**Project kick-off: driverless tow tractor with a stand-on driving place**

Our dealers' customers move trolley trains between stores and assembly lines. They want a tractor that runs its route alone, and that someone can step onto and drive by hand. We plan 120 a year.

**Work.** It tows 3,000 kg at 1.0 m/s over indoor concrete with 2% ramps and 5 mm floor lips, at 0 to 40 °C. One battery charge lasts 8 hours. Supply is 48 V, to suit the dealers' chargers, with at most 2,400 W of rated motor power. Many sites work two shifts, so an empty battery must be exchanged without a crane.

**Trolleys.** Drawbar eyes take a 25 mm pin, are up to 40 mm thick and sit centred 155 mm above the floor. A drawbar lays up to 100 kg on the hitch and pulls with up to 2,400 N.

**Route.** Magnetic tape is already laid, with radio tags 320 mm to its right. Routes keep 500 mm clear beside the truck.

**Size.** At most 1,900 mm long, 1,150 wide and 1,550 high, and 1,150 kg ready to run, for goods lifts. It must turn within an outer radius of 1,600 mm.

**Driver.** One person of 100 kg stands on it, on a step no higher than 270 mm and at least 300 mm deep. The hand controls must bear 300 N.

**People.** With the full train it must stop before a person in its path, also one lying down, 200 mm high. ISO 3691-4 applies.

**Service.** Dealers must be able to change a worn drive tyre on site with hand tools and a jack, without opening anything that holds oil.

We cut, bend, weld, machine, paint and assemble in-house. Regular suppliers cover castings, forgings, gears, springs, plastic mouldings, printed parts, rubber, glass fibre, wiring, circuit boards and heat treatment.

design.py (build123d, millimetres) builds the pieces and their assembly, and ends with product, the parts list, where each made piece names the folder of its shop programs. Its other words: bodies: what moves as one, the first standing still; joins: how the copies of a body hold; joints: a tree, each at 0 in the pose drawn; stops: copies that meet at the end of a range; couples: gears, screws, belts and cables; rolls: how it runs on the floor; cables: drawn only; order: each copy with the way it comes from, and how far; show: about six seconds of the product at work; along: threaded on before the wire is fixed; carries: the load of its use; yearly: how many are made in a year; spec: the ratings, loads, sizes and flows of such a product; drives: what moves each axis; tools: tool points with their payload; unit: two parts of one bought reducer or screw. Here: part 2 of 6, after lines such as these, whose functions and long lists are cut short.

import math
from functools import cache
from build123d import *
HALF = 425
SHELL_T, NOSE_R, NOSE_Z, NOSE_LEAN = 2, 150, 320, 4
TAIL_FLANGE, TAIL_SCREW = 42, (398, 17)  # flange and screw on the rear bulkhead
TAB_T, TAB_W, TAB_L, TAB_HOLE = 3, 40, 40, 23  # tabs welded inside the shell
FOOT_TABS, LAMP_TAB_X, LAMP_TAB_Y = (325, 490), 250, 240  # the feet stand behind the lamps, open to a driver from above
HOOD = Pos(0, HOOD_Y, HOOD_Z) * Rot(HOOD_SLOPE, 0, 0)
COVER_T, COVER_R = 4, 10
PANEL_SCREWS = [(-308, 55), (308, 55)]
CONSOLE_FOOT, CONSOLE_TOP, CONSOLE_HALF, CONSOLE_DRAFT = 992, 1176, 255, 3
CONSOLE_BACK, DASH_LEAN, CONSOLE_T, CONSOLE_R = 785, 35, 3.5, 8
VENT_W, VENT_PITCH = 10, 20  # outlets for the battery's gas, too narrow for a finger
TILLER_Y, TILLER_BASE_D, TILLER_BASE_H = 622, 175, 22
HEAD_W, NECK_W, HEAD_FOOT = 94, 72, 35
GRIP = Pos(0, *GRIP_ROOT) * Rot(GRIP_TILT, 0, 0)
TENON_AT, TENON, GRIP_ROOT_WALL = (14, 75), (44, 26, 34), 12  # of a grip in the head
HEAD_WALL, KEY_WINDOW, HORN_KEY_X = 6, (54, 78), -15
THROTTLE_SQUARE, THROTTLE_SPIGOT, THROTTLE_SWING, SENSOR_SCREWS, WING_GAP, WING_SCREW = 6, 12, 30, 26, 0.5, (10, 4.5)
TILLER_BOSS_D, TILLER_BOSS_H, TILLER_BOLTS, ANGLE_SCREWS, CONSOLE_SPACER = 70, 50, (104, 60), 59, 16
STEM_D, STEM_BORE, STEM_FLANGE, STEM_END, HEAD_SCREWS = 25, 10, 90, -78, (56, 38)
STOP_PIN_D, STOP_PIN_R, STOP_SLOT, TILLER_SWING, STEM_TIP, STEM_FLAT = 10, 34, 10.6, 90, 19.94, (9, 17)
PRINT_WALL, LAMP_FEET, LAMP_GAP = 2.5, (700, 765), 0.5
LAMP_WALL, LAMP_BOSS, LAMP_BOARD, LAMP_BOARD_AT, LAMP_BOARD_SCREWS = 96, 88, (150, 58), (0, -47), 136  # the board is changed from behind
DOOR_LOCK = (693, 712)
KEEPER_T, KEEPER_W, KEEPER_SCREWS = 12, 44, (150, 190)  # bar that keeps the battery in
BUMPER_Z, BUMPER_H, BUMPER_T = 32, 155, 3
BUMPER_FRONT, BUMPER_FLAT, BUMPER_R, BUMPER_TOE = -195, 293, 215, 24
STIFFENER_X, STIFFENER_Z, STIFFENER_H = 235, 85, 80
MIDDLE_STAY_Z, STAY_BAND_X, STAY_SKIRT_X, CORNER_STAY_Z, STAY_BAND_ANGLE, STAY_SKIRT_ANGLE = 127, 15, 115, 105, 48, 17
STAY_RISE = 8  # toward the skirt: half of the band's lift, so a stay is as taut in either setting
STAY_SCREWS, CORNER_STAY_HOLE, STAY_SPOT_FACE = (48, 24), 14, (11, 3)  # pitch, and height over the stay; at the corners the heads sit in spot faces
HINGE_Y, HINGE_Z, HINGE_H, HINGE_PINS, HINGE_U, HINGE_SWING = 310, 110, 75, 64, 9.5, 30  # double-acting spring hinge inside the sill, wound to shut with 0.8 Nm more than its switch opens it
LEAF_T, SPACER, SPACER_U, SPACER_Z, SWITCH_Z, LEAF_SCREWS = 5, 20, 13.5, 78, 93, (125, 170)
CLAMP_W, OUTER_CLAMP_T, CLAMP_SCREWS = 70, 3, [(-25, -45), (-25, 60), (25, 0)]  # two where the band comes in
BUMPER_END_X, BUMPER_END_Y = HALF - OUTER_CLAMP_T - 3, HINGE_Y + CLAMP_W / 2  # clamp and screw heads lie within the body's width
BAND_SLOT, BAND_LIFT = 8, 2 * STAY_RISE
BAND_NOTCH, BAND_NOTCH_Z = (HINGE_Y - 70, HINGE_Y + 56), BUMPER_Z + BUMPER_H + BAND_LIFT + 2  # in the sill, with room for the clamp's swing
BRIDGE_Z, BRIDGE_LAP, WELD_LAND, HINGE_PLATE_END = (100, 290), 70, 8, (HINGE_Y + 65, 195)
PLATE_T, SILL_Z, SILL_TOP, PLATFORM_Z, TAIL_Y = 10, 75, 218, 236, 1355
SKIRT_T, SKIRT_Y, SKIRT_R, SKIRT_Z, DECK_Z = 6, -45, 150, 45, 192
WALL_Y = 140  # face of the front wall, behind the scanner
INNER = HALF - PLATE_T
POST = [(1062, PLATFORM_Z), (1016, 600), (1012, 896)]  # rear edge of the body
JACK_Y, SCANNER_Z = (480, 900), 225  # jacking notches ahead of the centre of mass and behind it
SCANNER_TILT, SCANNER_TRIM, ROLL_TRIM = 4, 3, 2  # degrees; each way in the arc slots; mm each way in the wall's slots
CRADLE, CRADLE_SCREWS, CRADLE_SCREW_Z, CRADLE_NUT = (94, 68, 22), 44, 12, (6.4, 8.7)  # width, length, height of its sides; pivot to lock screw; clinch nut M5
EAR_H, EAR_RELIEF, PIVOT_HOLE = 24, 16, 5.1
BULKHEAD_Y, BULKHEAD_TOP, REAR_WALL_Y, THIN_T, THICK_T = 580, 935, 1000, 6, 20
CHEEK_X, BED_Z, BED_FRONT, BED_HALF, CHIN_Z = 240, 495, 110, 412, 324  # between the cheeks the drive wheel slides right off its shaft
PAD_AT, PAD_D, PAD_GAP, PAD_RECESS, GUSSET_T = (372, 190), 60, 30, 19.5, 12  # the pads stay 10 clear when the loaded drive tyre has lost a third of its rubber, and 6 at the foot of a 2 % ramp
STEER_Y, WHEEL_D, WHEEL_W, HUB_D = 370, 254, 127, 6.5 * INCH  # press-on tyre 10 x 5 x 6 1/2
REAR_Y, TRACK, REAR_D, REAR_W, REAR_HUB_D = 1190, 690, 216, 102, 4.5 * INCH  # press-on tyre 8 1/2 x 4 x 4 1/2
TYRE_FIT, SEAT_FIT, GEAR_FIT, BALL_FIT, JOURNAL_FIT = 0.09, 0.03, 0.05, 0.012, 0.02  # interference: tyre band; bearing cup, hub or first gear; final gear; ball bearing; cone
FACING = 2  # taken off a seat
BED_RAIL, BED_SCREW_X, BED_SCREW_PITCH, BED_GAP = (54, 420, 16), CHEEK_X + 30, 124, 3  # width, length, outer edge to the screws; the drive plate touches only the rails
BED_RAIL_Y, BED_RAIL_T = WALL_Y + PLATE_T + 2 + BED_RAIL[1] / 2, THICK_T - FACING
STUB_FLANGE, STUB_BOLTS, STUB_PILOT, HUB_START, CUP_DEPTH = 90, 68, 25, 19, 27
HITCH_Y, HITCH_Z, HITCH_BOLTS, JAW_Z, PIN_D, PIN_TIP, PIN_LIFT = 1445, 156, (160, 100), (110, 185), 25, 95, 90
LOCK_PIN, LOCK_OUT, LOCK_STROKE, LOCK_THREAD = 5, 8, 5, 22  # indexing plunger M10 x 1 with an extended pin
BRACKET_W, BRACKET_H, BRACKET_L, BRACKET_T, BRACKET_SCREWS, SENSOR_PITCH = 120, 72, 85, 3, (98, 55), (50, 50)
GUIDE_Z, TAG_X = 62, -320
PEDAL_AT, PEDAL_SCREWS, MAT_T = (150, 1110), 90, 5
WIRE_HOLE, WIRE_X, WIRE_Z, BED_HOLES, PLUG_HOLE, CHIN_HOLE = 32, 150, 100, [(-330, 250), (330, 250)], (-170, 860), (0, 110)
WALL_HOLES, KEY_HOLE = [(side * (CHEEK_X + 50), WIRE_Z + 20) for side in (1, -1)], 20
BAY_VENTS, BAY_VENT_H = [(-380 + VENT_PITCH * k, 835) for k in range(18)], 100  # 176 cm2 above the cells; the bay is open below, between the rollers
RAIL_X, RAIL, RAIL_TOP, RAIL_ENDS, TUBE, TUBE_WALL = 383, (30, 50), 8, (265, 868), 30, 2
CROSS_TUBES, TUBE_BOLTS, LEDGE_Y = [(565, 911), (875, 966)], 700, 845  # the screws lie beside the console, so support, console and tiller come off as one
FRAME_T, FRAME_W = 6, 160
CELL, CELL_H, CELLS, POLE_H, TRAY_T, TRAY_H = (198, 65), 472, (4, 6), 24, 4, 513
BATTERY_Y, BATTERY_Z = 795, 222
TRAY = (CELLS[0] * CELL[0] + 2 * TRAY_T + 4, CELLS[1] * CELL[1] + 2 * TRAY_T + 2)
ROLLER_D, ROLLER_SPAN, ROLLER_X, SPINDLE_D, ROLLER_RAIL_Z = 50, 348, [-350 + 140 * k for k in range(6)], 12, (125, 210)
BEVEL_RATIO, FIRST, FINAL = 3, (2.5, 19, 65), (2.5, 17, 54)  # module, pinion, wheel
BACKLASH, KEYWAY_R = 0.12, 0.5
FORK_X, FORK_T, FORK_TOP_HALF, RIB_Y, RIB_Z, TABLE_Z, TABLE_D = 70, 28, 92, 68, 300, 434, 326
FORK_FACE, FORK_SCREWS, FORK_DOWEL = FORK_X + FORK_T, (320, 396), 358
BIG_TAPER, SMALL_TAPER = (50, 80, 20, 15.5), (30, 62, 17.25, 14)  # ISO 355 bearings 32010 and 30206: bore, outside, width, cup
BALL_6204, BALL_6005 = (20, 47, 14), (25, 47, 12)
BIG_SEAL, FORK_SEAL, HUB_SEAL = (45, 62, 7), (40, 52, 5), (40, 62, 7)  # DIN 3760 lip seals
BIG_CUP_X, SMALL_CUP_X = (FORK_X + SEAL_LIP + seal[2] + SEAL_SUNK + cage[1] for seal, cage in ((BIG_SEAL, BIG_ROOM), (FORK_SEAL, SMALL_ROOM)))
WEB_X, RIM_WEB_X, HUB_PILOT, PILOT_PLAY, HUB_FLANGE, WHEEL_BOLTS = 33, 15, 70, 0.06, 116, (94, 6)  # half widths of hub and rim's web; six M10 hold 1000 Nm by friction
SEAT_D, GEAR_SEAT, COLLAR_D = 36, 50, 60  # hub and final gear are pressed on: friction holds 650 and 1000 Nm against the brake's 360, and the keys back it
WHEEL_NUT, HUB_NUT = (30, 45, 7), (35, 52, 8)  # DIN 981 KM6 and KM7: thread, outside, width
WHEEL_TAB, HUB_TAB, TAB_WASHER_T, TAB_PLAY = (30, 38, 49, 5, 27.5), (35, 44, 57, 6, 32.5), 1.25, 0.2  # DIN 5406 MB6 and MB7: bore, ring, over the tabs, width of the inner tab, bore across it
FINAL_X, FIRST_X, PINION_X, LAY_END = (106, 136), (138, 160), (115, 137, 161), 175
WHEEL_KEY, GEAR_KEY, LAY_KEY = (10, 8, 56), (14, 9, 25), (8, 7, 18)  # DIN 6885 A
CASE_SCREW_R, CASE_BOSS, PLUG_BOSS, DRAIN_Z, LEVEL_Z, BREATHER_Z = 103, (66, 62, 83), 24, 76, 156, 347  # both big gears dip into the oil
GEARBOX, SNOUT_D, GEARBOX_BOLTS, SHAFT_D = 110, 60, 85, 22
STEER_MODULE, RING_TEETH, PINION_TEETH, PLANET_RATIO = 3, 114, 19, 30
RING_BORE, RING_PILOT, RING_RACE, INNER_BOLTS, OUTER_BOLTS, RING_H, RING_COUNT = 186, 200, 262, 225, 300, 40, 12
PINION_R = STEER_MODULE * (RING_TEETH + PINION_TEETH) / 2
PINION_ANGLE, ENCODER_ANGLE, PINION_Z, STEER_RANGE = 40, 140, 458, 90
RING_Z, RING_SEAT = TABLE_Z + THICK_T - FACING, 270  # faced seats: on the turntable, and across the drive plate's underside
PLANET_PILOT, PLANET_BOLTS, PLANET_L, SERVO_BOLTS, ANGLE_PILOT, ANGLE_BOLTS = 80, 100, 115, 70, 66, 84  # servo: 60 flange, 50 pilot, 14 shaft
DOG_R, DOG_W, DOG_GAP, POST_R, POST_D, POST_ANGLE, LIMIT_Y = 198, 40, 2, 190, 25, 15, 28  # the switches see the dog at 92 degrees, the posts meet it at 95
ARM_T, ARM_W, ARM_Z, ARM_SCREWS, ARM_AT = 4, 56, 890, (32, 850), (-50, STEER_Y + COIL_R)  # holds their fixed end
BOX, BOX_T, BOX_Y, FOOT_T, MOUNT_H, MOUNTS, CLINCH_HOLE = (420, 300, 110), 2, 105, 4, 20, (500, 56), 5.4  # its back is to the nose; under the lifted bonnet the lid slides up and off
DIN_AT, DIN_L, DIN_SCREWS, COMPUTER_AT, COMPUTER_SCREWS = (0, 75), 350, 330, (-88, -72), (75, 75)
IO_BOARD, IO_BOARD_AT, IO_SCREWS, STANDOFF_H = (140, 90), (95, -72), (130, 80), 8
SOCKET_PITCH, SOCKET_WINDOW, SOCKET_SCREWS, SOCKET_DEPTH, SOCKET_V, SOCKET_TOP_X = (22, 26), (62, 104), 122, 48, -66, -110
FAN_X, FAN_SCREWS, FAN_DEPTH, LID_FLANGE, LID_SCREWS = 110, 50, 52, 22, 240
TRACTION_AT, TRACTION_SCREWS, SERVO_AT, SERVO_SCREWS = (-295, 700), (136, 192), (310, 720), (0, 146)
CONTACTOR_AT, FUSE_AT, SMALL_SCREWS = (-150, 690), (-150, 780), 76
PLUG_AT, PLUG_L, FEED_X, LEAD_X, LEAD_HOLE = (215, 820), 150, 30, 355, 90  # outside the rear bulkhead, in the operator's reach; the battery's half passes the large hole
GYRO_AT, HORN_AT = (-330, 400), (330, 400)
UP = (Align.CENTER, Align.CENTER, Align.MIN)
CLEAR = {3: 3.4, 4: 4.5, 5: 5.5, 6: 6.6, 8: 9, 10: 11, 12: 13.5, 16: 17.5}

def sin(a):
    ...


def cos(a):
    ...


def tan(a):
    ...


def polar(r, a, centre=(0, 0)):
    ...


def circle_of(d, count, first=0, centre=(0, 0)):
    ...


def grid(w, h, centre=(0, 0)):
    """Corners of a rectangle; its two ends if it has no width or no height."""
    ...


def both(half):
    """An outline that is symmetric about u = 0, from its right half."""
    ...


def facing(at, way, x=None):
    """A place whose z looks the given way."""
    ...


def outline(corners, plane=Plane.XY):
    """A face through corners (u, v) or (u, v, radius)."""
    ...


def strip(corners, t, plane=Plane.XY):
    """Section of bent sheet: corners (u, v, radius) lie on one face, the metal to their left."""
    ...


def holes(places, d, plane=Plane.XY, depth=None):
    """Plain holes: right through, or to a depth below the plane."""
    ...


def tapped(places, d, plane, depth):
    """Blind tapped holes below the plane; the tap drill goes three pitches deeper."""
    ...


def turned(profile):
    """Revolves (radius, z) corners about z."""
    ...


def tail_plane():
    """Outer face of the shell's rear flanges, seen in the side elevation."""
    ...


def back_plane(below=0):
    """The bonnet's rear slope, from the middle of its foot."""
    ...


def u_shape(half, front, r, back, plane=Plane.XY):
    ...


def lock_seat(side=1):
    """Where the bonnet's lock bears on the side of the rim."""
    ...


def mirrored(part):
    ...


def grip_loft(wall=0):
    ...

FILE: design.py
@cache
def make_left_grip():
    """Drawn in the plane of its loop."""
    (w, h, deep), head = TENON, GRIP.inverse()
    with BuildPart() as grip:
        add(grip_loft())
        add(grip_loft(PRINT_WALL), mode=Mode.SUBTRACT)
        with Locations(head * Pos(HEAD_W / 2 - deep / 2, *TENON_AT)):
            Box(deep, w, h)
        holes([(TENON_AT[0] - 11, TENON_AT[1])], 12, Plane(head * Plane.YZ.offset(HEAD_W / 2 + GRIP_ROOT_WALL + 4).location), deep + GRIP_ROOT_WALL + 5)  # lets the powder out
        holes([(HEAD_SCREWS[0] / 2, -HEAD_SCREWS[1] / 2)], 6, Plane(head * facing((0, 0, TENON_AT[1] - h / 2), (0, 0, -1))), 17)
    return grip.part


def make_right_grip():
    return mirrored(make_left_grip())


def make_throttle_wing():
    """Thumb lever; z points outward from the head's cheek."""
    with BuildPart() as wing:
        turned([(0, -HEAD_WALL), (THROTTLE_SPIGOT / 2, -HEAD_WALL), (THROTTLE_SPIGOT / 2, 0), (18, 0), (18, 8, 3), (12, 19, 4), (0, 19)])
        with BuildSketch(Plane.XY.offset(4)):
            SlotOverall(66, 14)
        paddle = extrude(amount=16, mode=Mode.PRIVATE)
        add(paddle.fillet(4, paddle.edges().group_by(Axis.Z)[-1]))
        with Locations((0, 0, -HEAD_WALL)):
            Box(THROTTLE_SQUARE + 0.2, THROTTLE_SQUARE + 0.2, HEAD_WALL + 14, align=UP, mode=Mode.SUBTRACT)
        seat, z = WING_SCREW  # from below, through the shaft
        holes([(0, z)], 6.2, Plane.XZ.offset(seat + 10), 10)
        holes([(0, z)], 2.3, Plane.XZ.offset(seat), 18)
    return wing.part


THROTTLE_L = NECK_W + 26


def make_throttle_shaft():
    with BuildPart() as shaft:
        Box(THROTTLE_SQUARE, THROTTLE_SQUARE, THROTTLE_L)
        holes(grid(0, NECK_W + 2 * (WING_GAP + WING_SCREW[1])), 3.2, Plane.XZ)
    return shaft.part


def tiller_housing_profile():
    (_, seat, wide), top, foot = BALL_6005, TILLER_BASE_H, -TILLER_BOSS_H
    r, boss, base = (seat - BALL_FIT) / 2, TILLER_BOSS_D / 2, TILLER_BASE_D / 2
    return [(r + 0.5, foot), (boss - 1, foot), (boss, foot + 1), (boss, 0), (base - 0.5, 0), (base, 0.5), (base, top - 2), (base - 2, top), (r + 0.5, top), (r, top - 0.5),
            (r, top - wide), (r - 2.5, top - wide), (r - 2.5, foot + wide), (r, foot + wide), (r, foot + 0.5)]


STOP_ARC = TILLER_SWING - math.degrees((STOP_SLOT - STOP_PIN_D) / 2 / STOP_PIN_R)


def make_tiller_housing():
    with BuildPart() as housing:
        turned(tiller_housing_profile())
        with BuildSketch(Plane.XY.offset(TILLER_BASE_H)):  # the stop pin's track
            SlotArc(Edge.make_circle(STOP_PIN_R, Plane.XY, -90 - STOP_ARC, -90 + STOP_ARC), STOP_SLOT)
        extrude(amount=-6, mode=Mode.SUBTRACT)
        tapped(grid(*TILLER_BOLTS), 8, Plane(facing((0, 0, 0), (0, 0, -1))), 13)
        tapped(grid(ANGLE_SCREWS, 0), 4, Plane(facing((0, 0, -TILLER_BOSS_H), (0, 0, -1))), 9)
    return housing.part


def tiller_stem_profile():
    r, bore, flange, under, nut = STEM_D / 2, STEM_BORE / 2, STEM_FLANGE / 2, TILLER_BASE_H + 3, -TILLER_BOSS_H - 9
    return [(bore, STEM_END), (9.5, STEM_END), (STEM_TIP / 2, STEM_END + 0.5), (STEM_TIP / 2, nut), (r - 1, nut), (r, nut + 1), (r, TILLER_BASE_H), (15, TILLER_BASE_H), (15, under),
            (flange, under), (flange, HEAD_FOOT - 0.5), (flange - 0.5, HEAD_FOOT), (bore, HEAD_FOOT)]


def make_tiller_stem():
    with BuildPart() as stem:
        turned(tiller_stem_profile())
        holes(grid(*HEAD_SCREWS), CLEAR[5])
        holes(grid(*HEAD_SCREWS), 10, Plane(facing((0, 0, TILLER_BASE_H + 3), (0, 0, -1))), 5.5)
        holes([(0, -STOP_PIN_R)], STOP_PIN_D)
        with Locations((STEM_FLAT[0], 0, STEM_END)):  # turns the sensor's ring
            Box(5, STEM_D, STEM_FLAT[1], align=(Align.MIN, Align.CENTER, Align.MIN), mode=Mode.SUBTRACT)
    return stem.part


def make_friction_ring():
    """Felt under the stem's flange; the lock nut squeezes it."""
    with BuildPart() as ring:
        Cylinder(STEM_FLANGE / 2, 4, align=UP)
        holes([(0, 0)], STEM_FLANGE - 11)
    return ring.part


# ---------------------------------------------------------------- Bumper
def bumper_line():
    """Outer face of the band's left half, from the middle to its end."""
    x, y = polar(BUMPER_R, BUMPER_TOE, (BUMPER_FLAT, BUMPER_FRONT + BUMPER_R))
    corner = BUMPER_FLAT + BUMPER_R * tan(45 + BUMPER_TOE / 2)
    return [(corner, BUMPER_FRONT, BUMPER_R), (BUMPER_END_X, y + (x - BUMPER_END_X) / tan(BUMPER_TOE), 40), (BUMPER_END_X, BUMPER_END_Y)]


def band_eyes():
    """Where the stays' screws bear on the band: middle left, middle right, left corner, right corner."""
    a, centre = STAY_BAND_ANGLE - 90, (BUMPER_FLAT, BUMPER_FRONT + BUMPER_R)
    x, y = polar(BUMPER_R, a, centre)
    return [*(facing((s * STAY_BAND_X, BUMPER_FRONT, MIDDLE_STAY_Z), (0, -1, 0)) for s in (1, -1)), *(facing((s * x, y, CORNER_STAY_Z), (s * cos(a), sin(a), 0), (-sin(a), s * cos(a), 0)) for s in (1, -1))]


def skirt_eyes():
    a, centre = STAY_SKIRT_ANGLE - 90, (HALF - SKIRT_R, SKIRT_Y + SKIRT_R)
    x, y = polar(SKIRT_R, a, centre)
    return [*(facing((s * STAY_SKIRT_X, SKIRT_Y, MIDDLE_STAY_Z + STAY_RISE), (0, -1, 0)) for s in (1, -1)),
            *(facing((s * x, y, CORNER_STAY_Z + STAY_RISE), (s * cos(a), sin(a), 0), (-sin(a), s * cos(a), 0)) for s in (1, -1))]


BUMPER_MID = BUMPER_Z + BUMPER_H / 2
STIFFENER_SCREWS, STAY_SWITCH_SCREWS = [(k * STIFFENER_X, STIFFENER_Z) for k in (-1, 0, 1)], grid(STAY_SCREWS[0], 0, (0, STAY_SCREWS[1]))


def make_bumper_band():
    half = bumper_line()
    with BuildPart() as band:
        extrude(strip([*((-x, *rest) for x, *rest in reversed(half)), *half], BUMPER_T, Plane.XY.offset(BUMPER_Z)), BUMPER_H)
        for eye in band_eyes():
            holes([(0, 0)], CLEAR[5], Plane(eye).offset(2), 6)
        holes(STIFFENER_SCREWS, CLEAR[5], Plane.XZ)
        with BuildSketch(Plane.YZ), Locations((HINGE_Y, BUMPER_MID - BAND_LIFT / 2)), Locations(*CLAMP_SCREWS):
            SlotCenterToCenter(BAND_LIFT, BAND_SLOT, rotation=90)
        extrude(amount=HALF, both=True, mode=Mode.SUBTRACT)
    return band.part


def make_band_stiffener():
    with BuildPart() as strap:
        with BuildSketch(), Locations((0, (STIFFENER_Z + MIDDLE_STAY_Z) / 2)):
            RectangleRounded(2 * STIFFENER_X + 30, STIFFENER_H, 8)
        extrude(amount=BUMPER_T)
        holes(STIFFENER_SCREWS + grid(2 * STAY_BAND_X, 0, (0, MIDDLE_STAY_Z)), CLEAR[5])
    return strap.part


def make_inner_clamp():
    with BuildPart() as plate:
        with BuildSketch():
            RectangleRounded(CLAMP_W, BUMPER_H, 4)
        extrude(amount=LEAF_T)
        holes(CLAMP_SCREWS, 5)
        holes([(0, z - BUMPER_MID) for z in LEAF_SCREWS], 11)  # for the hinge's screws and their key
    return plate.part


def make_outer_clamp():
    with BuildPart() as plate:
        with BuildSketch():
            RectangleRounded(CLAMP_W, BUMPER_H, 4)
        extrude(amount=OUTER_CLAMP_T)
        holes(CLAMP_SCREWS, CLEAR[5])
    return plate.part


SPACER_L = HINGE_Z + HINGE_H - SPACER_Z


def make_bumper_spacer():
    """Square tube along z; x points away from the hinge."""
    with BuildPart() as tube:
        with BuildSketch():
            Rectangle(SPACER, SPACER)
            Rectangle(SPACER - 2 * TUBE_WALL, SPACER - 2 * TUBE_WALL, mode=Mode.SUBTRACT)
        extrude(amount=SPACER_L)
        places = [(0, z - SPACER_Z) for z in LEAF_SCREWS]
        holes(places, CLEAR[4], Plane.YZ)
        holes(places, 11, Plane.YZ.offset(SPACER / 2), SPACER / 2)
    return tube.part


# ---------------------------------------------------------------- Chassis: plates are drawn as they are seen from the left or the front
def along(x):
    """Place of a plate that runs along the vehicle, from x outward to +x."""
    return Plane.YZ.offset(x).location


def across(y):
    """Place of a plate that runs across the vehicle, from y forward."""
    return Plane.XZ.offset(-y).location


def bracket_holes(u, z):
    return grid(BRACKET_SCREWS[0], 0, (u, z + BRACKET_SCREWS[1]))


def band_notch(z, land=0):
    """Corners of the opening for the bumper's end, from a lower edge at z."""
    front, rear, top = BAND_NOTCH[0] - land, BAND_NOTCH[1] + land, BAND_NOTCH_Z + land
    return [(front, z), (front, top, 6 + land), (rear, top, 6 + land), (rear, z)]


def make_side_plate():
    jack = [corner for y in JACK_Y for corner in ((y - 32, SILL_Z), (y - 14, SILL_Z + 22, 8), (y + 14, SILL_Z + 22, 8), (y + 32, SILL_Z))]
    with BuildPart() as plate:
        extrude(outline([(WALL_Y, SILL_Z), *band_notch(SILL_Z), *jack, (TAIL_Y, SILL_Z, 15), (TAIL_Y, PLATFORM_Z), (*POST[0], 20), *POST[1:], (REAR_WALL_Y, POST[2][1]), (REAR_WALL_Y, SILL_TOP), (WALL_Y, SILL_TOP)]), PLATE_T)
        holes([(DOOR_LOCK[0], z) for z in KEEPER_SCREWS], CLEAR[8])
    return plate.part


def make_sill_bridge():
    """Lapped inside the side plate, it carries the sill over the bumper's opening."""
    (low, high), front, rear = BRIDGE_Z, BAND_NOTCH[0] - WELD_LAND - BRIDGE_LAP, BAND_NOTCH[1] + WELD_LAND + BRIDGE_LAP
    with BuildPart() as bridge:
        extrude(outline([(front, low), *band_notch(low, WELD_LAND), (rear, low), (rear, high, 60), (front, high, 60)]), PLATE_T)
    return bridge.part


def make_hinge_plate():
    """Stands on the pad gusset against the front wall, arched over the pad's screw, and carries the bumper's hinge and switch."""
    front, foot, pad, (rear, top) = WALL_Y + PLATE_T, SILL_Z + GUSSET_T, PAD_AT[1], HINGE_PLATE_END
    arch, step = [(pad - 14, foot), (pad - 14, foot + 15, 10), (pad + 14, foot + 15, 10), (pad + 14, foot)], 2 * pad - front + 2
    with BuildPart() as plate:
        extrude(outline([(front + WELD_LAND, foot), *arch, (step, foot), (step, SILL_Z), (rear, SILL_Z, 10), (rear, top, 10), (front, top), (front, foot + WELD_LAND)]), PLATE_T)
        holes([(HINGE_Y, z) for z in LEAF_SCREWS], CLEAR[4])
        holes([(HINGE_Y, SWITCH_Z)], 12)
    return plate.part


DOG_Z, ARM_HOLES = (TABLE_Z + RING_Z) / 2, grid(ARM_SCREWS[0], 0, (ARM_AT[0], ARM_SCREWS[1]))


def make_front_wall():
    with BuildPart() as wall:
        extrude(outline(both([(INNER, SILL_Z), (INNER, BED_Z - BED_GAP)])), PLATE_T)
        holes(bracket_holes(0, SCANNER_Z) + bracket_holes(0, GUIDE_Z), 6)
        holes([(0, DOG_Z)], 12)
        holes(WALL_HOLES, WIRE_HOLE)
    return wall.part


def make_front_bulkhead():
    with BuildPart() as wall:
        extrude(outline(both([(INNER, SILL_Z), (INNER, 870), (RAIL_X - 3, 870, 6), (RAIL_X - 3, BULKHEAD_TOP, 6)])), PLATE_T)
        holes(grid(TUBE_BOLTS, 0, (0, CROSS_TUBES[0][1])) + grid(*TRACTION_SCREWS, TRACTION_AT) + bracket_holes(TAG_X, GUIDE_Z), 6)
        holes(grid(*SERVO_SCREWS, SERVO_AT) + grid(SMALL_SCREWS, 0, CONTACTOR_AT) + grid(SMALL_SCREWS, 0, FUSE_AT) + ARM_HOLES, 5)
        holes([(WIRE_X, WIRE_Z), PLUG_HOLE], WIRE_HOLE)
        holes(CASE_PLUGS[1:], WIRE_HOLE)  # at full left lock, level plug and filler face these and are reached from the battery's bay
    return wall.part


def rear_bulkhead_line():
    """Outer face: up behind the battery, forward under the shell's flanges, then level under the hood support."""
    slope, y, top = tail_plane().offset(-SHELL_T), REAR_WALL_Y + THIN_T, CROSS_TUBES[1][1] - TUBE / 2
    o, fall, r = slope.origin, slope.z_dir.Y / slope.z_dir.Z, 2.5 * THIN_T
    return [(y, SILL_Z), (y, o.Z - (y - o.Y) * fall, r), (o.Y - (top - o.Z) / fall, top, r), (LEDGE_Y, top)]


def make_rear_bulkhead():
    line = rear_bulkhead_line()
    top = Plane.XY.offset(line[-1][1])
    with BuildPart() as wall:
        extrude(strip(line, THIN_T, Plane.YZ), INNER, both=True)
        for side in (1, -1):  # room for the rails
            extrude(outline([(side * (RAIL_X - 3), LEDGE_Y - 5), (side * HALF, LEDGE_Y - 5), (side * HALF, 925), (side * (RAIL_X - 3), 925, 5)], top), -THIN_T, mode=Mode.SUBTRACT)
        holes(grid(TUBE_BOLTS, 0, (0, CROSS_TUBES[1][0])), 6, top, THIN_T)
        holes(grid(2 * TAIL_SCREW[0], 0, (0, TAIL_SCREW[1])), 6, tail_plane(), 10)
        holes([(WIRE_X, WIRE_Z), (FEED_X, PLUG_AT[1])], WIRE_HOLE, Plane.XZ)
        holes([(LEAD_X, PLUG_AT[1])], LEAD_HOLE, Plane.XZ)
        holes(grid(0, SMALL_SCREWS / 2, PLUG_AT), 6, Plane.XZ)
        with BuildSketch(Plane.XZ.offset(-REAR_WALL_Y)), Locations(*BAY_VENTS):
            SlotOverall(BAY_VENT_H, VENT_W, rotation=90)
        extrude(amount=-THIN_T, mode=Mode.SUBTRACT)
    return wall.part


def make_cheek():
    front = WALL_Y + PLATE_T
    with BuildPart() as cheek:
        extrude(outline([(front, SILL_Z), (BULKHEAD_Y, SILL_Z), (BULKHEAD_Y, BED_Z - BED_RAIL_T), (front, BED_Z - BED_RAIL_T)]), PLATE_T)
        with BuildSketch(), Locations((STEER_Y, 270)):
            RectangleRounded(300, 240, 50)
        extrude(amount=PLATE_T, mode=Mode.SUBTRACT)
        holes([(STEER_Y + LIMIT_Y, DOG_Z)], 12)
        holes([(HINGE_Y, LEAF_SCREWS[0])], KEY_HOLE)  # a straight driver reaches the hinge's lower screw through this, and the upper one through the window
    return cheek.part


RAIL_SCREWS = [(0, (k - 1.5) * BED_SCREW_PITCH) for k in range(4)]
BED_DOWELS = [(side * BED_SCREW_X, BED_RAIL_Y) for side in (1, -1)]
BED_SCREWS = [(x, y + v) for x, y in BED_DOWELS for _, v in RAIL_SCREWS]


def make_bed_rail():
    """Welded on a cheek and then faced from above; drawn about its dowel, the drive plate's seat on z = 0."""
    wide, long, edge = BED_RAIL
    with BuildPart() as rail:
        with BuildSketch(), Locations((edge - wide / 2, 0)):
            RectangleRounded(wide, long, 4)
        extrude(amount=-BED_RAIL_T)
        holes(RAIL_SCREWS, 10)
        holes([(0, 0)], 8)
    return rail.part


PINION_AT, ENCODER_AT = polar(PINION_R, PINION_ANGLE), polar(PINION_R, ENCODER_ANGLE)
POSTS = [polar(POST_R, a) for a in (POST_ANGLE, 180 - POST_ANGLE)]
MOUNT_PLACES = grid(*MOUNTS, (0, BOX_Y + BOX[2] / 2))
TAB_PLACES = [(side * (HALF - SHELL_T - TAB_HOLE), y) for side in (1, -1) for y in FOOT_TABS]


def about_steering(places):
    return [(x, y - STEER_Y) for x, y in places]


def make_drive_plate():
    """Drawn about the steering axis."""
    with BuildPart() as bed:
        extrude(outline(both([(BED_HALF, BED_FRONT - STEER_Y, 40), (BED_HALF, BULKHEAD_Y - BED_GAP - STEER_Y)])), THICK_T)
        holes([(0, 0)], RING_PILOT)
        holes([(0, 0)], RING_SEAT, Plane.XY.offset(FACING), FACING)
        holes(circle_of(INNER_BOLTS, RING_COUNT, 15) + about_steering(BED_SCREWS), CLEAR[10])
        holes(about_steering(BED_DOWELS), 8)
        holes([PINION_AT], PLANET_PILOT)
        holes(circle_of(PLANET_BOLTS, 4, 45, PINION_AT), 6)
        holes([ENCODER_AT], ANGLE_PILOT)
        holes(circle_of(ANGLE_BOLTS, 3, 90, ENCODER_AT), 5)
        holes(POSTS, CLEAR[12])
        holes(about_steering(MOUNT_PLACES + TAB_PLACES), 6)
        holes(about_steering(grid(0, SMALL_SCREWS, GYRO_AT) + grid(0, SMALL_SCREWS, HORN_AT)), 5)
        holes(about_steering(BED_HOLES), WIRE_HOLE)
    return bed.part


def make_nose_skirt():
    with BuildPart() as skirt:
        extrude(strip([(-HALF, WALL_Y), (-HALF, SKIRT_Y, SKIRT_R), (HALF, SKIRT_Y, SKIRT_R), (HALF, WALL_Y)], SKIRT_T, Plane.XY.offset(SKIRT_Z)), DECK_Z - SKIRT_Z)
        for eye in skirt_eyes()[:2]:
            holes([(0, 0)], CLEAR[8], Plane(eye), SKIRT_T)
            holes(STAY_SWITCH_SCREWS, CLEAR[5], Plane(eye), SKIRT_T)
        for eye in skirt_eyes()[2:]:
            holes([(0, 0)], CORNER_STAY_HOLE, Plane(eye).offset(2), 10)
            holes(STAY_SWITCH_SCREWS, CLEAR[5], Plane(eye), 2 * SKIRT_T)
            holes(STAY_SWITCH_SCREWS, STAY_SPOT_FACE[0], Plane(eye), STAY_SPOT_FACE[1])
    return skirt.part


def make_nose_deck():
    with BuildPart() as deck:
        extrude(u_shape(HALF - SKIRT_T, SKIRT_Y + SKIRT_T, SKIRT_R - SKIRT_T, WALL_Y), SKIRT_T)
    return deck.part


def make_chin_plate():
    """Closes the nose from below."""
    with BuildPart() as chin:
        extrude(u_shape(INNER, 16, 120, WALL_Y), 3)
        holes([CHIN_HOLE], WIRE_HOLE)
    return chin.part


def make_pad_gusset():
    """Sits in the corner of side plate and front wall; drawn from that corner."""
    u, v = INNER - PAD_AT[0], PAD_AT[1] - WALL_Y - PLATE_T
    with BuildPart() as gusset:
        extrude(outline([(8, 0), (2 * u, 0), (2 * u, 2 * v, 30), (0, 2 * v), (0, 8)]), GUSSET_T)
        holes([(u, v)], 12)
    return gusset.part


def pad_profile():
    r, h = PAD_D / 2, SILL_Z - PAD_GAP
    return [(13, 0), (r - 6, 0), (r, 6), (r, h - 1), (r - 1, h), (CLEAR[12] / 2, h), (CLEAR[12] / 2, PAD_RECESS), (13, PAD_RECESS)]


def make_anti_tip_pad():
    with BuildPart() as pad:
        turned(pad_profile())
    return pad.part


ROLLER_Z = BATTERY_Z - ROLLER_D / 2


def make_roller_rail():
    low, high = ROLLER_RAIL_Z
    with BuildPart() as rail:
        extrude(outline(both([(INNER, low), (INNER, high)])), PLATE_T)
        with BuildSketch(), Locations(*[(x, ROLLER_Z - SPINDLE_D / 2) for x in ROLLER_X]):
            with Locations((0, 20)):
                SlotOverall(40, SPINDLE_D + 0.4, rotation=90)
        extrude(amount=PLATE_T, mode=Mode.SUBTRACT)
        holes([(0, LEVEL_Z)], WIRE_HOLE)  # for the level plug's socket
    return rail.part


PLATFORM = (REAR_WALL_Y + THIN_T, TAIL_Y - THICK_T)  # front and rear edge


def make_axle_plate():
    (front, rear), z = PLATFORM, REAR_D / 2
    with BuildPart() as plate:
        extrude(outline([(front, SILL_Z), (REAR_Y - 80, SILL_Z), (REAR_Y - 45, z - 52, 20), (REAR_Y + 45, z - 52, 20), (REAR_Y + 80, SILL_Z), (rear, SILL_Z), (rear, PLATFORM_Z - THIN_T), (front, PLATFORM_Z - THIN_T)]), THICK_T)
        holes([(REAR_Y, z)], STUB_PILOT)
        holes(circle_of(STUB_BOLTS, 4, 45, (REAR_Y, z)), CLEAR[10])
    return plate.part


def make_platform():
    with BuildPart() as floor:
        extrude(outline(both([(INNER, y) for y in PLATFORM])), THIN_T)
        holes(grid(PEDAL_SCREWS, 0, PEDAL_AT), 6)
        holes([PEDAL_AT], 16)
    return floor.part


def make_floor_mat():
    with BuildPart() as mat:
        extrude(outline(both([(INNER - 15, PLATFORM[0] + 15, 15), (INNER - 15, PLATFORM[1] - 10, 15)])), MAT_T)
        with BuildSketch(), Locations(PEDAL_AT):
            RectangleRounded(PEDAL_SCREWS + 24, 136, 8)
        extrude(amount=MAT_T, mode=Mode.SUBTRACT)
    return mat.part


def make_rear_plate():
    with BuildPart() as plate:
        extrude(outline(both([(INNER, SILL_Z), (INNER, PLATFORM_Z)])), THICK_T)
        holes(grid(*HITCH_BOLTS, (0, HITCH_Z)), 16)
    return plate.part


SENSOR_SEAT = Pos(0, -SENSOR_PITCH[1], 0)  # the middle of a bracket's foot, on its upper face
CRADLE_HOLES = grid(CRADLE_SCREWS, 0, (0, CRADLE_SCREW_Z))  # lock screw, pivot
PIVOT_AT = (CRADLE_SCREWS / 2 - SENSOR_PITCH[1], CRADLE_SCREW_Z)


def make_sensor_bracket():
    """Aluminium angle: its back lies on y = 0, and the top of its foot on z = 0."""
    with BuildPart() as bracket:
        extrude(strip([(-BRACKET_L, -BRACKET_T), (0, -BRACKET_T, 2 * BRACKET_T + 1), (0, BRACKET_H)], BRACKET_T, Plane.YZ), BRACKET_W / 2, both=True)
        holes(bracket_holes(0, 0), CLEAR[6], Plane.XZ)
        holes(grid(SENSOR_PITCH[0], 0), CLEAR[5], Plane(SENSOR_SEAT))
        holes([(0, 0)], 14, Plane(SENSOR_SEAT))
    return bracket.part


def make_scanner_bracket():
    """Its back lies on y = 0 and has slots that level the beam across; the two ears hold the cradle's pivot, and arc slots for its pitch."""
    x, r, tip = CRADLE[0] / 2 + BRACKET_T, 2 * BRACKET_T + 1, -SENSOR_PITCH[1] - CRADLE[1] / 2
    arc, neck = SCANNER_TRIM - math.degrees((CLEAR[5] - 5) / 2 / CRADLE_SCREWS), EAR_H + EAR_RELIEF
    with BuildPart() as bracket:
        extrude(strip([(x, tip), (x, 0, r), (-x, 0, r), (-x, tip)], BRACKET_T, Plane.XY.offset(-BRACKET_T)), EAR_H + BRACKET_T)
        extrude(outline(both([(x - r - BRACKET_T, EAR_H), (x - r - BRACKET_T, neck, 3), (BRACKET_W / 2, neck, 4), (BRACKET_W / 2, BRACKET_H, 4)]), Plane.XZ), BRACKET_T)
        with BuildSketch(Plane.XZ), Locations(*bracket_holes(0, 0)):
            SlotCenterToCenter(2 * ROLL_TRIM, CLEAR[6], rotation=90)
        extrude(amount=BRACKET_T, mode=Mode.SUBTRACT)
        holes([PIVOT_AT], PIVOT_HOLE, Plane.YZ)
        with BuildSketch(Plane.YZ), Locations(PIVOT_AT):
            SlotArc(Edge.make_circle(CRADLE_SCREWS, Plane.XY, 180 + SCANNER_TILT - arc, 180 + SCANNER_TILT + arc), CLEAR[5])
        extrude(amount=x, both=True, mode=Mode.SUBTRACT)
    return bracket.part


def make_scanner_cradle():
    """The scanner stands on z = 0; the sides stay under its beam."""
    (w, long, high), r = CRADLE, 2 * BRACKET_T + 1
    with BuildPart() as cradle:
        extrude(strip([(-w / 2, high), (-w / 2, -BRACKET_T, r), (w / 2, -BRACKET_T, r), (w / 2, high)], BRACKET_T, Plane.XZ), long / 2, both=True)
        holes(grid(SENSOR_PITCH[0], 0), CLEAR[5])
        holes(CRADLE_HOLES, CRADLE_NUT[0], Plane.YZ)
    return cradle.part


def make_cable_arm():
    """Reaches from the front bulkhead over the coil of the motor's leads, which are tied into its bush."""
    x, y = ARM_AT
    with BuildPart() as arm:
        extrude(strip([(BULKHEAD_Y, ARM_SCREWS[1] - 15), (BULKHEAD_Y, ARM_Z, 2 * ARM_T), (y - ARM_W / 2, ARM_Z)], ARM_T, Plane.YZ.offset(x)), ARM_W / 2, both=True)
        holes(ARM_HOLES, CLEAR[5], Plane.XZ)
        holes([ARM_AT], WIRE_HOLE)
    return arm.part


# ---------------------------------------------------------------- Hitch
JAW_L, JAW_END = HITCH_Y - TAIL_Y - THICK_T, 35
LOCK_SEAT = Plane(facing((0, JAW_END, THICK_T / 2), (0, 1, 0)))


def make_hitch_plate():
    with BuildPart() as plate:
        with BuildSketch():
            RectangleRounded(HITCH_BOLTS[0] + 56, HITCH_BOLTS[1] + 56, 12)
        extrude(amount=THICK_T)
        holes(grid(*HITCH_BOLTS), CLEAR[16])
    return plate.part


def make_hitch_jaw():
    """Drawn about the pin."""
    with BuildPart() as jaw:
        extrude(outline(both([(52, -JAW_L), (34, JAW_END, 24)])), THICK_T)
        holes([(0, 0)], PIN_D + 0.5)
        holes([(0, 0)], 10, LOCK_SEAT, JAW_END)
    return jaw.part


PIN_HEAD = JAW_Z[1] + THICK_T - PIN_TIP
PIN_GROOVE, CATCH_DEPTH, LOCK_Z = (6, 3.5), 8.5, JAW_Z[1] + THICK_T / 2
CATCHES = (LOCK_Z - PIN_TIP, LOCK_Z - PIN_TIP - PIN_LIFT + (PIN_GROOVE[0] - LOCK_PIN) / 2)  # holes at the groove's ends: locked down, held up


def hitch_pin_profile():
    r, h = PIN_D / 2, PIN_HEAD
    return [(0, 0), (r - 2, 0), (r, 4), (r, h), (21, h), (22, h + 1), (22, h + 8), (11, h + 18), (11, h + 36), (22, h + 56), (22, h + 62), (17, h + 67), (0, h + 67)]

def make_hitch_pin():
    """The lock's pin springs into a hole at either end of the groove; drawn back, it still runs in the groove and keeps this pin captive."""
    wide, deep = PIN_GROOVE
    with BuildPart() as pin:
        turned(hitch_pin_profile())
        with BuildSketch(Plane.XZ.offset(deep - PIN_D / 2)), Locations((0, sum(CATCHES) / 2)):
            SlotCenterToCenter(CATCHES[0] - CATCHES[1], wide, rotation=90)
        extrude(amount=-deep - 1, mode=Mode.SUBTRACT)
        holes([(0, -z) for z in CATCHES], wide, Plane(facing((0, PIN_D / 2, 0), (0, 1, 0))), CATCH_DEPTH)
    return pin.part


def hitch_lock():
    """The plunger's sleeve; z = 0 bears on the jaw's end."""
    bore = LOCK_PIN / 2 + 0.05
    with BuildPart() as sleeve:
        add(hex_head(10, LOCK_THREAD, 12, 5))
        holes([(0, 0)], 2 * bore)
        holes([(0, 0)], 7.7, Plane.XY.offset(-10), LOCK_STROKE + 3.5)  # for the pin's collar and its spring
    return sleeve.part


def hitch_lock_pin():
    r, tip, collar = LOCK_PIN / 2, -LOCK_THREAD - LOCK_OUT, -10 - LOCK_STROKE
    return lathe_part((0, tip), (r - 0.3, tip), (r, tip + 0.3), (r, collar - 3), (3.75, collar - 3), (3.75, collar), (r, collar), (r, 5), (6, 5), (6, 14), (10, 17), (10, 23, 2), (0, 23))


# ---------------------------------------------------------------- Hood support
def make_hood_rail():
    with BuildPart() as rail:
        with BuildSketch():
            Rectangle(*RAIL)
            Rectangle(RAIL[0] - 2 * TUBE_WALL, RAIL[1] - 2 * TUBE_WALL, mode=Mode.SUBTRACT)
        extrude(amount=RAIL_ENDS[1] - RAIL_ENDS[0])
    return rail.part


def make_cross_tube():
    with BuildPart() as tube:
        with BuildSketch(Plane.YZ):
            Rectangle(TUBE, TUBE)
            Rectangle(TUBE - 2 * TUBE_WALL, TUBE - 2 * TUBE_WALL, mode=Mode.SUBTRACT)
        extrude(amount=RAIL_X, both=True)
        holes(grid(TUBE_BOLTS, 0), CLEAR[6])
        holes(grid(TUBE_BOLTS, 0), 12, Plane.XY.offset(TUBE / 2), TUBE / 2)  # passes the screw's head
    return tube.part


def make_console_frame():
    (y0, z0), (y1, z1), top, r = *CROSS_TUBES, CONSOLE_TOP - CONSOLE_T, 2 * FRAME_T
    front, rear = y0 - TUBE / 2 - FRAME_T, y1 - TUBE / 2
    with BuildPart() as frame:
        extrude(strip([(rear, z1 - 8), (rear, z1 + 50, r), (CONSOLE_BACK - 20, top, r), (front, top, r), (front, z0 - 8)], FRAME_T, Plane.YZ), FRAME_W / 2, both=True)
        holes([(0, TILLER_Y)], TILLER_BOSS_D + 0.5)
        holes(grid(*TILLER_BOLTS, (0, TILLER_Y)), CLEAR[8])
    return frame.part


def make_lock_lug():
    """Stands on a rail behind the rim; drawn about the lock, the rim's side at z = 0."""
    seat = lock_seat()
    foot = (RAIL_TOP - (seat.origin - seat.z_dir * (COVER_T + PLATE_T)).Z) / seat.y_dir.Z
    with BuildPart() as lug:
        extrude(outline(both([(25, foot), (15, 14, 8)]), Plane.XY.offset(-COVER_T)), -PLATE_T)
        holes([(0, 0)], 8)
    return lug.part


def panel_screw_seat(x):
    return HOOD * back_plane().location * Pos(-x, PANEL_SCREWS[0][1], 0)


def make_panel_lug():
    seat = Plane(panel_screw_seat(0)).offset(-COVER_T)
    y, z = CROSS_TUBES[1][0] + TUBE / 2 + FRAME_T, CROSS_TUBES[1][1] - 8
    knee, tip = seat.origin + seat.y_dir * ((y - seat.origin.Y) / seat.y_dir.Y), seat.origin + seat.y_dir * 15
    with BuildPart() as lug:
        extrude(strip([(y, z), (y, knee.Z, 2 * FRAME_T), (tip.Y, tip.Z)], FRAME_T, Plane.YZ), 15, both=True)
        holes([(0, 0)], 6, seat, FRAME_T)
    return lug.part


# ---------------------------------------------------------------- Battery tray
def make_tray_floor():
    with BuildPart() as floor:
        with BuildSketch():
            RectangleRounded(*TRAY, 2 * TRAY_T)
        extrude(amount=TRAY_T)
        holes(grid(TRAY[0] - 60, TRAY[1] - 60), 12)  # drains
    return floor.part


def make_tray_wall():
    """One long side and one end; two of them close the tray."""
    x, y, r = TRAY[0] / 2, TRAY[1] / 2, 2 * TRAY_T
    with BuildPart() as wall:
        extrude(strip([(-x + TRAY_T, -y), (x, -y, r), (x, y - TRAY_T)], TRAY_T), TRAY_H - TRAY_T)
        holes(grid(200, 0, (0, TRAY_H - TRAY_T - 24)), 25, Plane.YZ)  # lifting eyes
    return wall.part


# ---------------------------------------------------------------- Control cabinet (back wall on z = 0, open toward +z; x is the vehicle's right)
def socket_seats():
    """Outer faces that carry the socket plates: left, right, top."""
    w, h, _ = BOX
    return [*(facing((-side * w / 2, SOCKET_V, SOCKET_DEPTH), (-side, 0, 0), (0, 0, side)) for side in (1, -1)), facing((SOCKET_TOP_X, h / 2, SOCKET_DEPTH), (0, 1, 0), (0, 0, -1))]


def lid_screw_seats(out=0):
    return [facing((side * (BOX[0] / 2 + out), v, BOX[2] - 11), (side, 0, 0)) for side in (-1, 1) for v in (-LID_SCREWS / 2, LID_SCREWS / 2)]


FAN_SEAT, FAN_HOLES = facing((FAN_X, BOX[1] / 2, FAN_DEPTH), (0, 1, 0)), grid(FAN_SCREWS, FAN_SCREWS)[::3]
CLINCH_SEATS = [*(Pos(u, v, BOX_T) for u, v in grid(DIN_SCREWS, 0, DIN_AT)), *lid_screw_seats(), *(seat * Pos(*p) for seat in socket_seats() for p in grid(0, SOCKET_SCREWS)), *(FAN_SEAT * Pos(*p) for p in FAN_HOLES)]


def make_cabinet():
    (w, h, deep), r = BOX, 2 * BOX_T
    with BuildPart() as box:
        extrude(strip([(-w / 2, deep), (-w / 2, 0, r), (w / 2, 0, r), (w / 2, deep)], BOX_T, Plane.XZ), h / 2 - r - 1, both=True)
        extrude(strip([(-h / 2, deep), (-h / 2, 0, r), (h / 2, 0, r), (h / 2, deep)], BOX_T, Plane.YZ), w / 2 - r - 1, both=True)
        holes(grid(*COMPUTER_SCREWS, COMPUTER_AT), CLEAR[4], Plane.XY.offset(BOX_T), BOX_T)
        holes(grid(*IO_SCREWS, IO_BOARD_AT), 4.2, Plane.XY.offset(BOX_T), BOX_T)
        for seat in socket_seats():
            with BuildSketch(Plane(seat)):
                RectangleRounded(*SOCKET_WINDOW, 4)
            extrude(amount=-BOX_T, mode=Mode.SUBTRACT)
        holes([(0, 0)], 57, Plane(FAN_SEAT), BOX_T)
        for seat in CLINCH_SEATS:
            holes([(0, 0)], CLINCH_HOLE, Plane(seat), BOX_T)
    return box.part


def make_cabinet_foot():
    """Stands out on both sides, so that the cabinet is unscrewed from above and lifted out."""
    with BuildPart() as foot:
        with BuildSketch():
            RectangleRounded(MOUNTS[0] + 28, MOUNTS[1] + 28, 12)
        extrude(amount=FOOT_T)
        holes(grid(*MOUNTS), CLEAR[6])
    return foot.part


def make_cabinet_lid():
    (w, h, deep), r = BOX, 2 * BOX_T
    x, z = w / 2 + BOX_T + 0.2, deep + 2 * BOX_T
    with BuildPart() as lid:
        extrude(strip([(x, deep - LID_FLANGE), (x, z, r), (-x, z, r), (-x, deep - LID_FLANGE)], BOX_T, Plane.XZ), h / 2, both=True)
        with BuildSketch(Plane.XY.offset(z)), Locations((COMPUTER_AT[0], -80)), GridLocations(0, 12, 1, 6):  # air outlet
            SlotOverall(100, 5)
        extrude(amount=-BOX_T, mode=Mode.SUBTRACT)
        for seat in lid_screw_seats(BOX_T + 1):
            holes([(0, 0)], CLEAR[4], Plane(seat), 5)
    return lid.part


def make_io_board():
    with BuildPart() as board:
        Box(*IO_BOARD, 1.6, align=UP)
        holes(grid(*IO_SCREWS), 3.2)
    return board.part


def make_lamp_board():
    with BuildPart() as board:
        Box(*LAMP_BOARD, 1.6, align=UP)
        holes(grid(LAMP_BOARD_SCREWS, 0), 3.2)
    return board.part


# ---------------------------------------------------------------- Gears (a tooth lies on +x)
@cache
def gear_outline(module, teeth):
    """Involute teeth, 20 degrees, thinned by the backlash."""
    pitch = module * teeth / 2
    base, root, tip = pitch * cos(20), pitch - 1.25 * module, pitch + module
    involute = lambda r: math.sqrt((r / base) ** 2 - 1) - math.acos(base / r)
    half = lambda r: math.degrees((math.pi * module / 2 - BACKLASH) / (2 * pitch) + involute(pitch) - involute(max(r, base)))
    start, step = max(base, root), 360 / teeth
    radii = [start + (tip - start) * (k / 4) ** 1.5 for k in range(5)]
    tooth = [Edge.make_spline([Vector(*polar(r, side * half(r))) for r in radii]) for side in (-1, 1)]
    tooth.append(Edge.make_circle(tip, Plane.XY, -half(tip), half(tip)))
    tooth.append(Edge.make_circle(root, Plane.XY, half(root), step - half(root)))
    if root < base:
        tooth += [Edge.make_line(polar(root, side * half(root)), polar(base, side * half(root))) for side in (-1, 1)]
    face = Face(Wire([edge.rotate(Axis.Z, k * step) for k in range(teeth) for edge in tooth]))
    return face if face.normal_at().Z > 0 else -face


def meshed(driver, angle, driven, toward):
    """Angle of a gear that meshes with one which stands at that angle."""
    return toward + 180 + 180 / driven - (angle - toward) * driver / driven


def keyway(bore, key):
    """Depth of a DIN 6885 keyway from the axis."""
    return bore / 2 + {6: 2.8, 8: 3.3, 10: 3.3, 14: 3.8}[key]


def keyed_bore(bore, key):
    holes([(0, 0)], bore)
    with BuildSketch() as way:
        RectangleRounded(keyway(bore, key), key, KEYWAY_R, align=(Align.MIN, Align.CENTER))
    extrude(way.sketch, 400, both=True, mode=Mode.SUBTRACT)


def key_floor(d, key):
    return d / 2 - {8: 4, 10: 5, 14: 5.5}[key[0]]


def keyseat(d, key, z):
    with BuildSketch(Plane.YZ.offset(key_floor(d, key))) as seat, Locations((0, z)):
        SlotOverall(key[2], key[0], rotation=90)
    return seat.sketch


def tab_floor(tab):
    return tab[4] - tab[0] / 2 - TAB_PLAY


def tab_slot(tab, start, end):
    """For a lock washer's inner tab, between two centres along z."""
    with BuildSketch(Plane.YZ.offset(tab_floor(tab))) as slot, Locations((0, (start + end) / 2)):
        SlotCenterToCenter(abs(end - start), tab[3] + TAB_PLAY, rotation=90)
    return slot.sketch


def ring_profile(bore, d, z0, z1, edge=0.5):
    """A plain ring with broken edges."""
    a, b = bore / 2, d / 2
    return [(a + edge, z0), (b - edge, z0), (b, z0 + edge), (b, z1 - edge), (b - edge, z1), (a + edge, z1), (a, z1 - edge), (a, z0 + edge)]


def tip_d(module, teeth):
    return module * (teeth + 2)


# ---------------------------------------------------------------- Drive unit: on shafts and gears z is the vehicle's x
def make_final_gear():
    with BuildPart() as gear:
        extrude(gear_outline(FINAL[0], FINAL[2]).moved(Pos(0, 0, FINAL_X[0])), FINAL_X[1] - FINAL_X[0])
        keyed_bore(GEAR_SEAT, GEAR_KEY[0])
    return gear.part


def make_first_gear():
    with BuildPart() as gear:
        extrude(gear_outline(FIRST[0], FIRST[2]).moved(Pos(0, 0, FIRST_X[0])), FIRST_X[1] - FIRST_X[0])
        keyed_bore(LAY_SEAT, LAY_KEY[0])
    return gear.part


FIRST_HUB, ENCODER_HUB, STEER_HUB = (40, PINION_X[0] + 9), (32, 20), 44  # diameter, place of the set screw
STEER_PINION, ENCODER_PINION = (34, 50), (10, 30)  # width of the teeth, length in all
LAY_SEAT = 25


def make_first_pinion():
    start, teeth, end = PINION_X
    with BuildPart() as pinion:
        extrude(gear_outline(FIRST[0], FIRST[1]).moved(Pos(0, 0, teeth)), end - teeth)
        with Locations((0, 0, start)):
            Cylinder(FIRST_HUB[0] / 2, teeth - start, align=UP)
        keyed_bore(SHAFT_D, 6)
        holes([(0, FIRST_HUB[1])], 6, Plane.YZ.offset(FIRST_HUB[0] / 2), FIRST_HUB[0] / 2)
    return pinion.part


def make_steering_pinion():
    """An end screw and its washer draw it up against the shoulder of the gearbox's shaft."""
    with BuildPart() as pinion:
        extrude(gear_outline(STEER_MODULE, PINION_TEETH), STEER_PINION[0])
        Cylinder(STEER_HUB / 2, STEER_PINION[1], align=UP)
        keyed_bore(SHAFT_D, 6)
    return pinion.part


def make_encoder_pinion():
    with BuildPart() as pinion:
        extrude(gear_outline(STEER_MODULE, PINION_TEETH), ENCODER_PINION[0])
        Cylinder(ENCODER_HUB[0] / 2, ENCODER_PINION[1], align=UP)
        holes([(0, 0)], 10)
        holes([(0, ENCODER_HUB[1])], 5, Plane.YZ.offset(ENCODER_HUB[0] / 2), ENCODER_HUB[0] / 2)
    return pinion.part


LAY_START, LAY_TEETH = FORK_FACE - BALL_6204[2], (FINAL_X[0] - 2, FIRST_X[0])


def layshaft_profile(body):
    """body."""
    j, seat, inner = (BALL_6204[0] + BALL_FIT) / 2, (LAY_SEAT + SEAT_FIT) / 2, LAY_END - BALL_6204[2]
    return [(0, LAY_START), (j - 0.5, LAY_START), (j, LAY_START + 0.5), (j, FORK_FACE), (13, FORK_FACE), (13, LAY_TEETH[0]), (body, LAY_TEETH[0]), (body, LAY_TEETH[1]),
            (seat, LAY_TEETH[1]), (seat, inner - 0.5), (seat - 0.5, inner), (j, inner), (j, LAY_END - 0.5), (j - 0.5, LAY_END), (0, LAY_END)]


def make_layshaft():
    with BuildPart() as shaft:
        turned(layshaft_profile(15))
        extrude(gear_outline(*FINAL[:2]).moved(Pos(0, 0, LAY_TEETH[0])), LAY_TEETH[1] - LAY_TEETH[0])
        extrude(keyseat(LAY_SEAT, LAY_KEY, sum(FIRST_X) / 2 + 1), 6, mode=Mode.SUBTRACT)
    return shaft.part


NUT_X = -SMALL_CUP_X - SMALL_TAPER[2]
SHAFT_START, HUB_THREAD, RELIEF_W = -106, (-WEB_X - HUB_NUT[2] - 3, -WEB_X - 1), 3
SLIP_SEAT, SLIP_X = SMALL_TAPER[0] - JOURNAL_FIT, (NUT_X + 4, HUB_THREAD[0])  # carries the setting sleeve and the small cone
SMALL_CONE_W = 16
SLEEVE_X = (NUT_X + SMALL_CONE_W, HUB_THREAD[0])
SHAFT_SLOTS = [(WHEEL_TAB, SHAFT_START - 4, NUT_X + 0.5), (HUB_TAB, HUB_THREAD[0] - 2, -WEB_X)]
TRACK_X, COLLAR_X = (WEB_X, BIG_CUP_X - 1), BIG_CUP_X + BIG_TAPER[2]  # the oil seal's track is thinner than the journal, so the cone passes it untouched


def wheel_shaft_profile():
    """Steps up from the wheel nut: journal, hub nut, hub, oil seal, journal, collar, gear."""
    small, thread, seat, track = SMALL_TAPER[0] / 2, HUB_NUT[0] / 2, (SEAT_D + SEAT_FIT) / 2, BIG_SEAL[0] / 2
    big, gear, (start, relief), end = (BIG_TAPER[0] + JOURNAL_FIT) / 2, (GEAR_SEAT + GEAR_FIT) / 2, HUB_THREAD, FINAL_X[1]
    return [(0, SHAFT_START), (small - 1, SHAFT_START), (small, SHAFT_START + 1), (small, SLIP_X[0]), *((SLIP_SEAT / 2, x) for x in SLIP_X),
            (thread - 1, start), (thread, start + 1), (thread, relief), (thread - 1, relief), (thread - 1, relief + RELIEF_W), (thread, relief + RELIEF_W), (seat, relief + RELIEF_W + 1), (seat, WEB_X), (track - 1, WEB_X),
            (track, WEB_X + 2), (track, TRACK_X[1]), (big - 0.5, TRACK_X[1]), (big, BIG_CUP_X), (big, COLLAR_X), (COLLAR_D / 2, COLLAR_X), (COLLAR_D / 2, FINAL_X[0]), (gear, FINAL_X[0]), (gear, end - 1),
            (gear - 0.5, end), (0, end)]


def make_wheel_shaft():
    with BuildPart() as shaft:
        turned(wheel_shaft_profile())
        extrude(keyseat(SEAT_D, WHEEL_KEY, 0), 6, mode=Mode.SUBTRACT)
        extrude(keyseat(GEAR_SEAT, GEAR_KEY, sum(FINAL_X) / 2), 6, mode=Mode.SUBTRACT)
        for slot in SHAFT_SLOTS:
            extrude(tab_slot(*slot), 6, mode=Mode.SUBTRACT)
    return shaft.part


def setting_sleeve_profile():
    (start, end), bore, r = SLEEVE_X, SMALL_TAPER[0] / 2 + 0.02, FORK_SEAL[0] / 2
    return [(bore + 0.3, start), (r - 1, start), (r, start + 2), (r, end - 0.5), (r - 0.5, end), (bore + 0.3, end), (bore, end - 0.3), (bore, start + 0.3)]


def make_setting_sleeve():
    """Ground to length for 0.05 of end play. The wheel nut clamps the small cone on it with 20 kN, so the cone can't creep, and the setting comes back after a wheel change."""
    with BuildPart() as sleeve:
        turned(setting_sleeve_profile())
    return sleeve.part


def drive_hub_profile():
    bore, pilot, flange = SEAT_D / 2, (HUB_PILOT - PILOT_PLAY) / 2, HUB_FLANGE / 2
    return [(bore + 0.5, -WEB_X), (pilot - 1, -WEB_X), (pilot, 3 - WEB_X), (pilot, RIM_WEB_X), (flange - 0.5, RIM_WEB_X), (flange, RIM_WEB_X + 0.5), (flange, WEB_X - 0.5), (flange - 0.5, WEB_X),
            (bore + 0.5, WEB_X), (bore, WEB_X - 0.5), (bore, 0.5 - WEB_X)]


WHEEL_BOLT_HOLES = circle_of(*WHEEL_BOLTS, 30)


def make_drive_hub():
    """Stays on the shaft; the rim is bolted to its flange."""
    with BuildPart() as hub:
        turned(drive_hub_profile())
        keyed_bore(SEAT_D, WHEEL_KEY[0])
        holes(WHEEL_BOLT_HOLES, 10)
    return hub.part
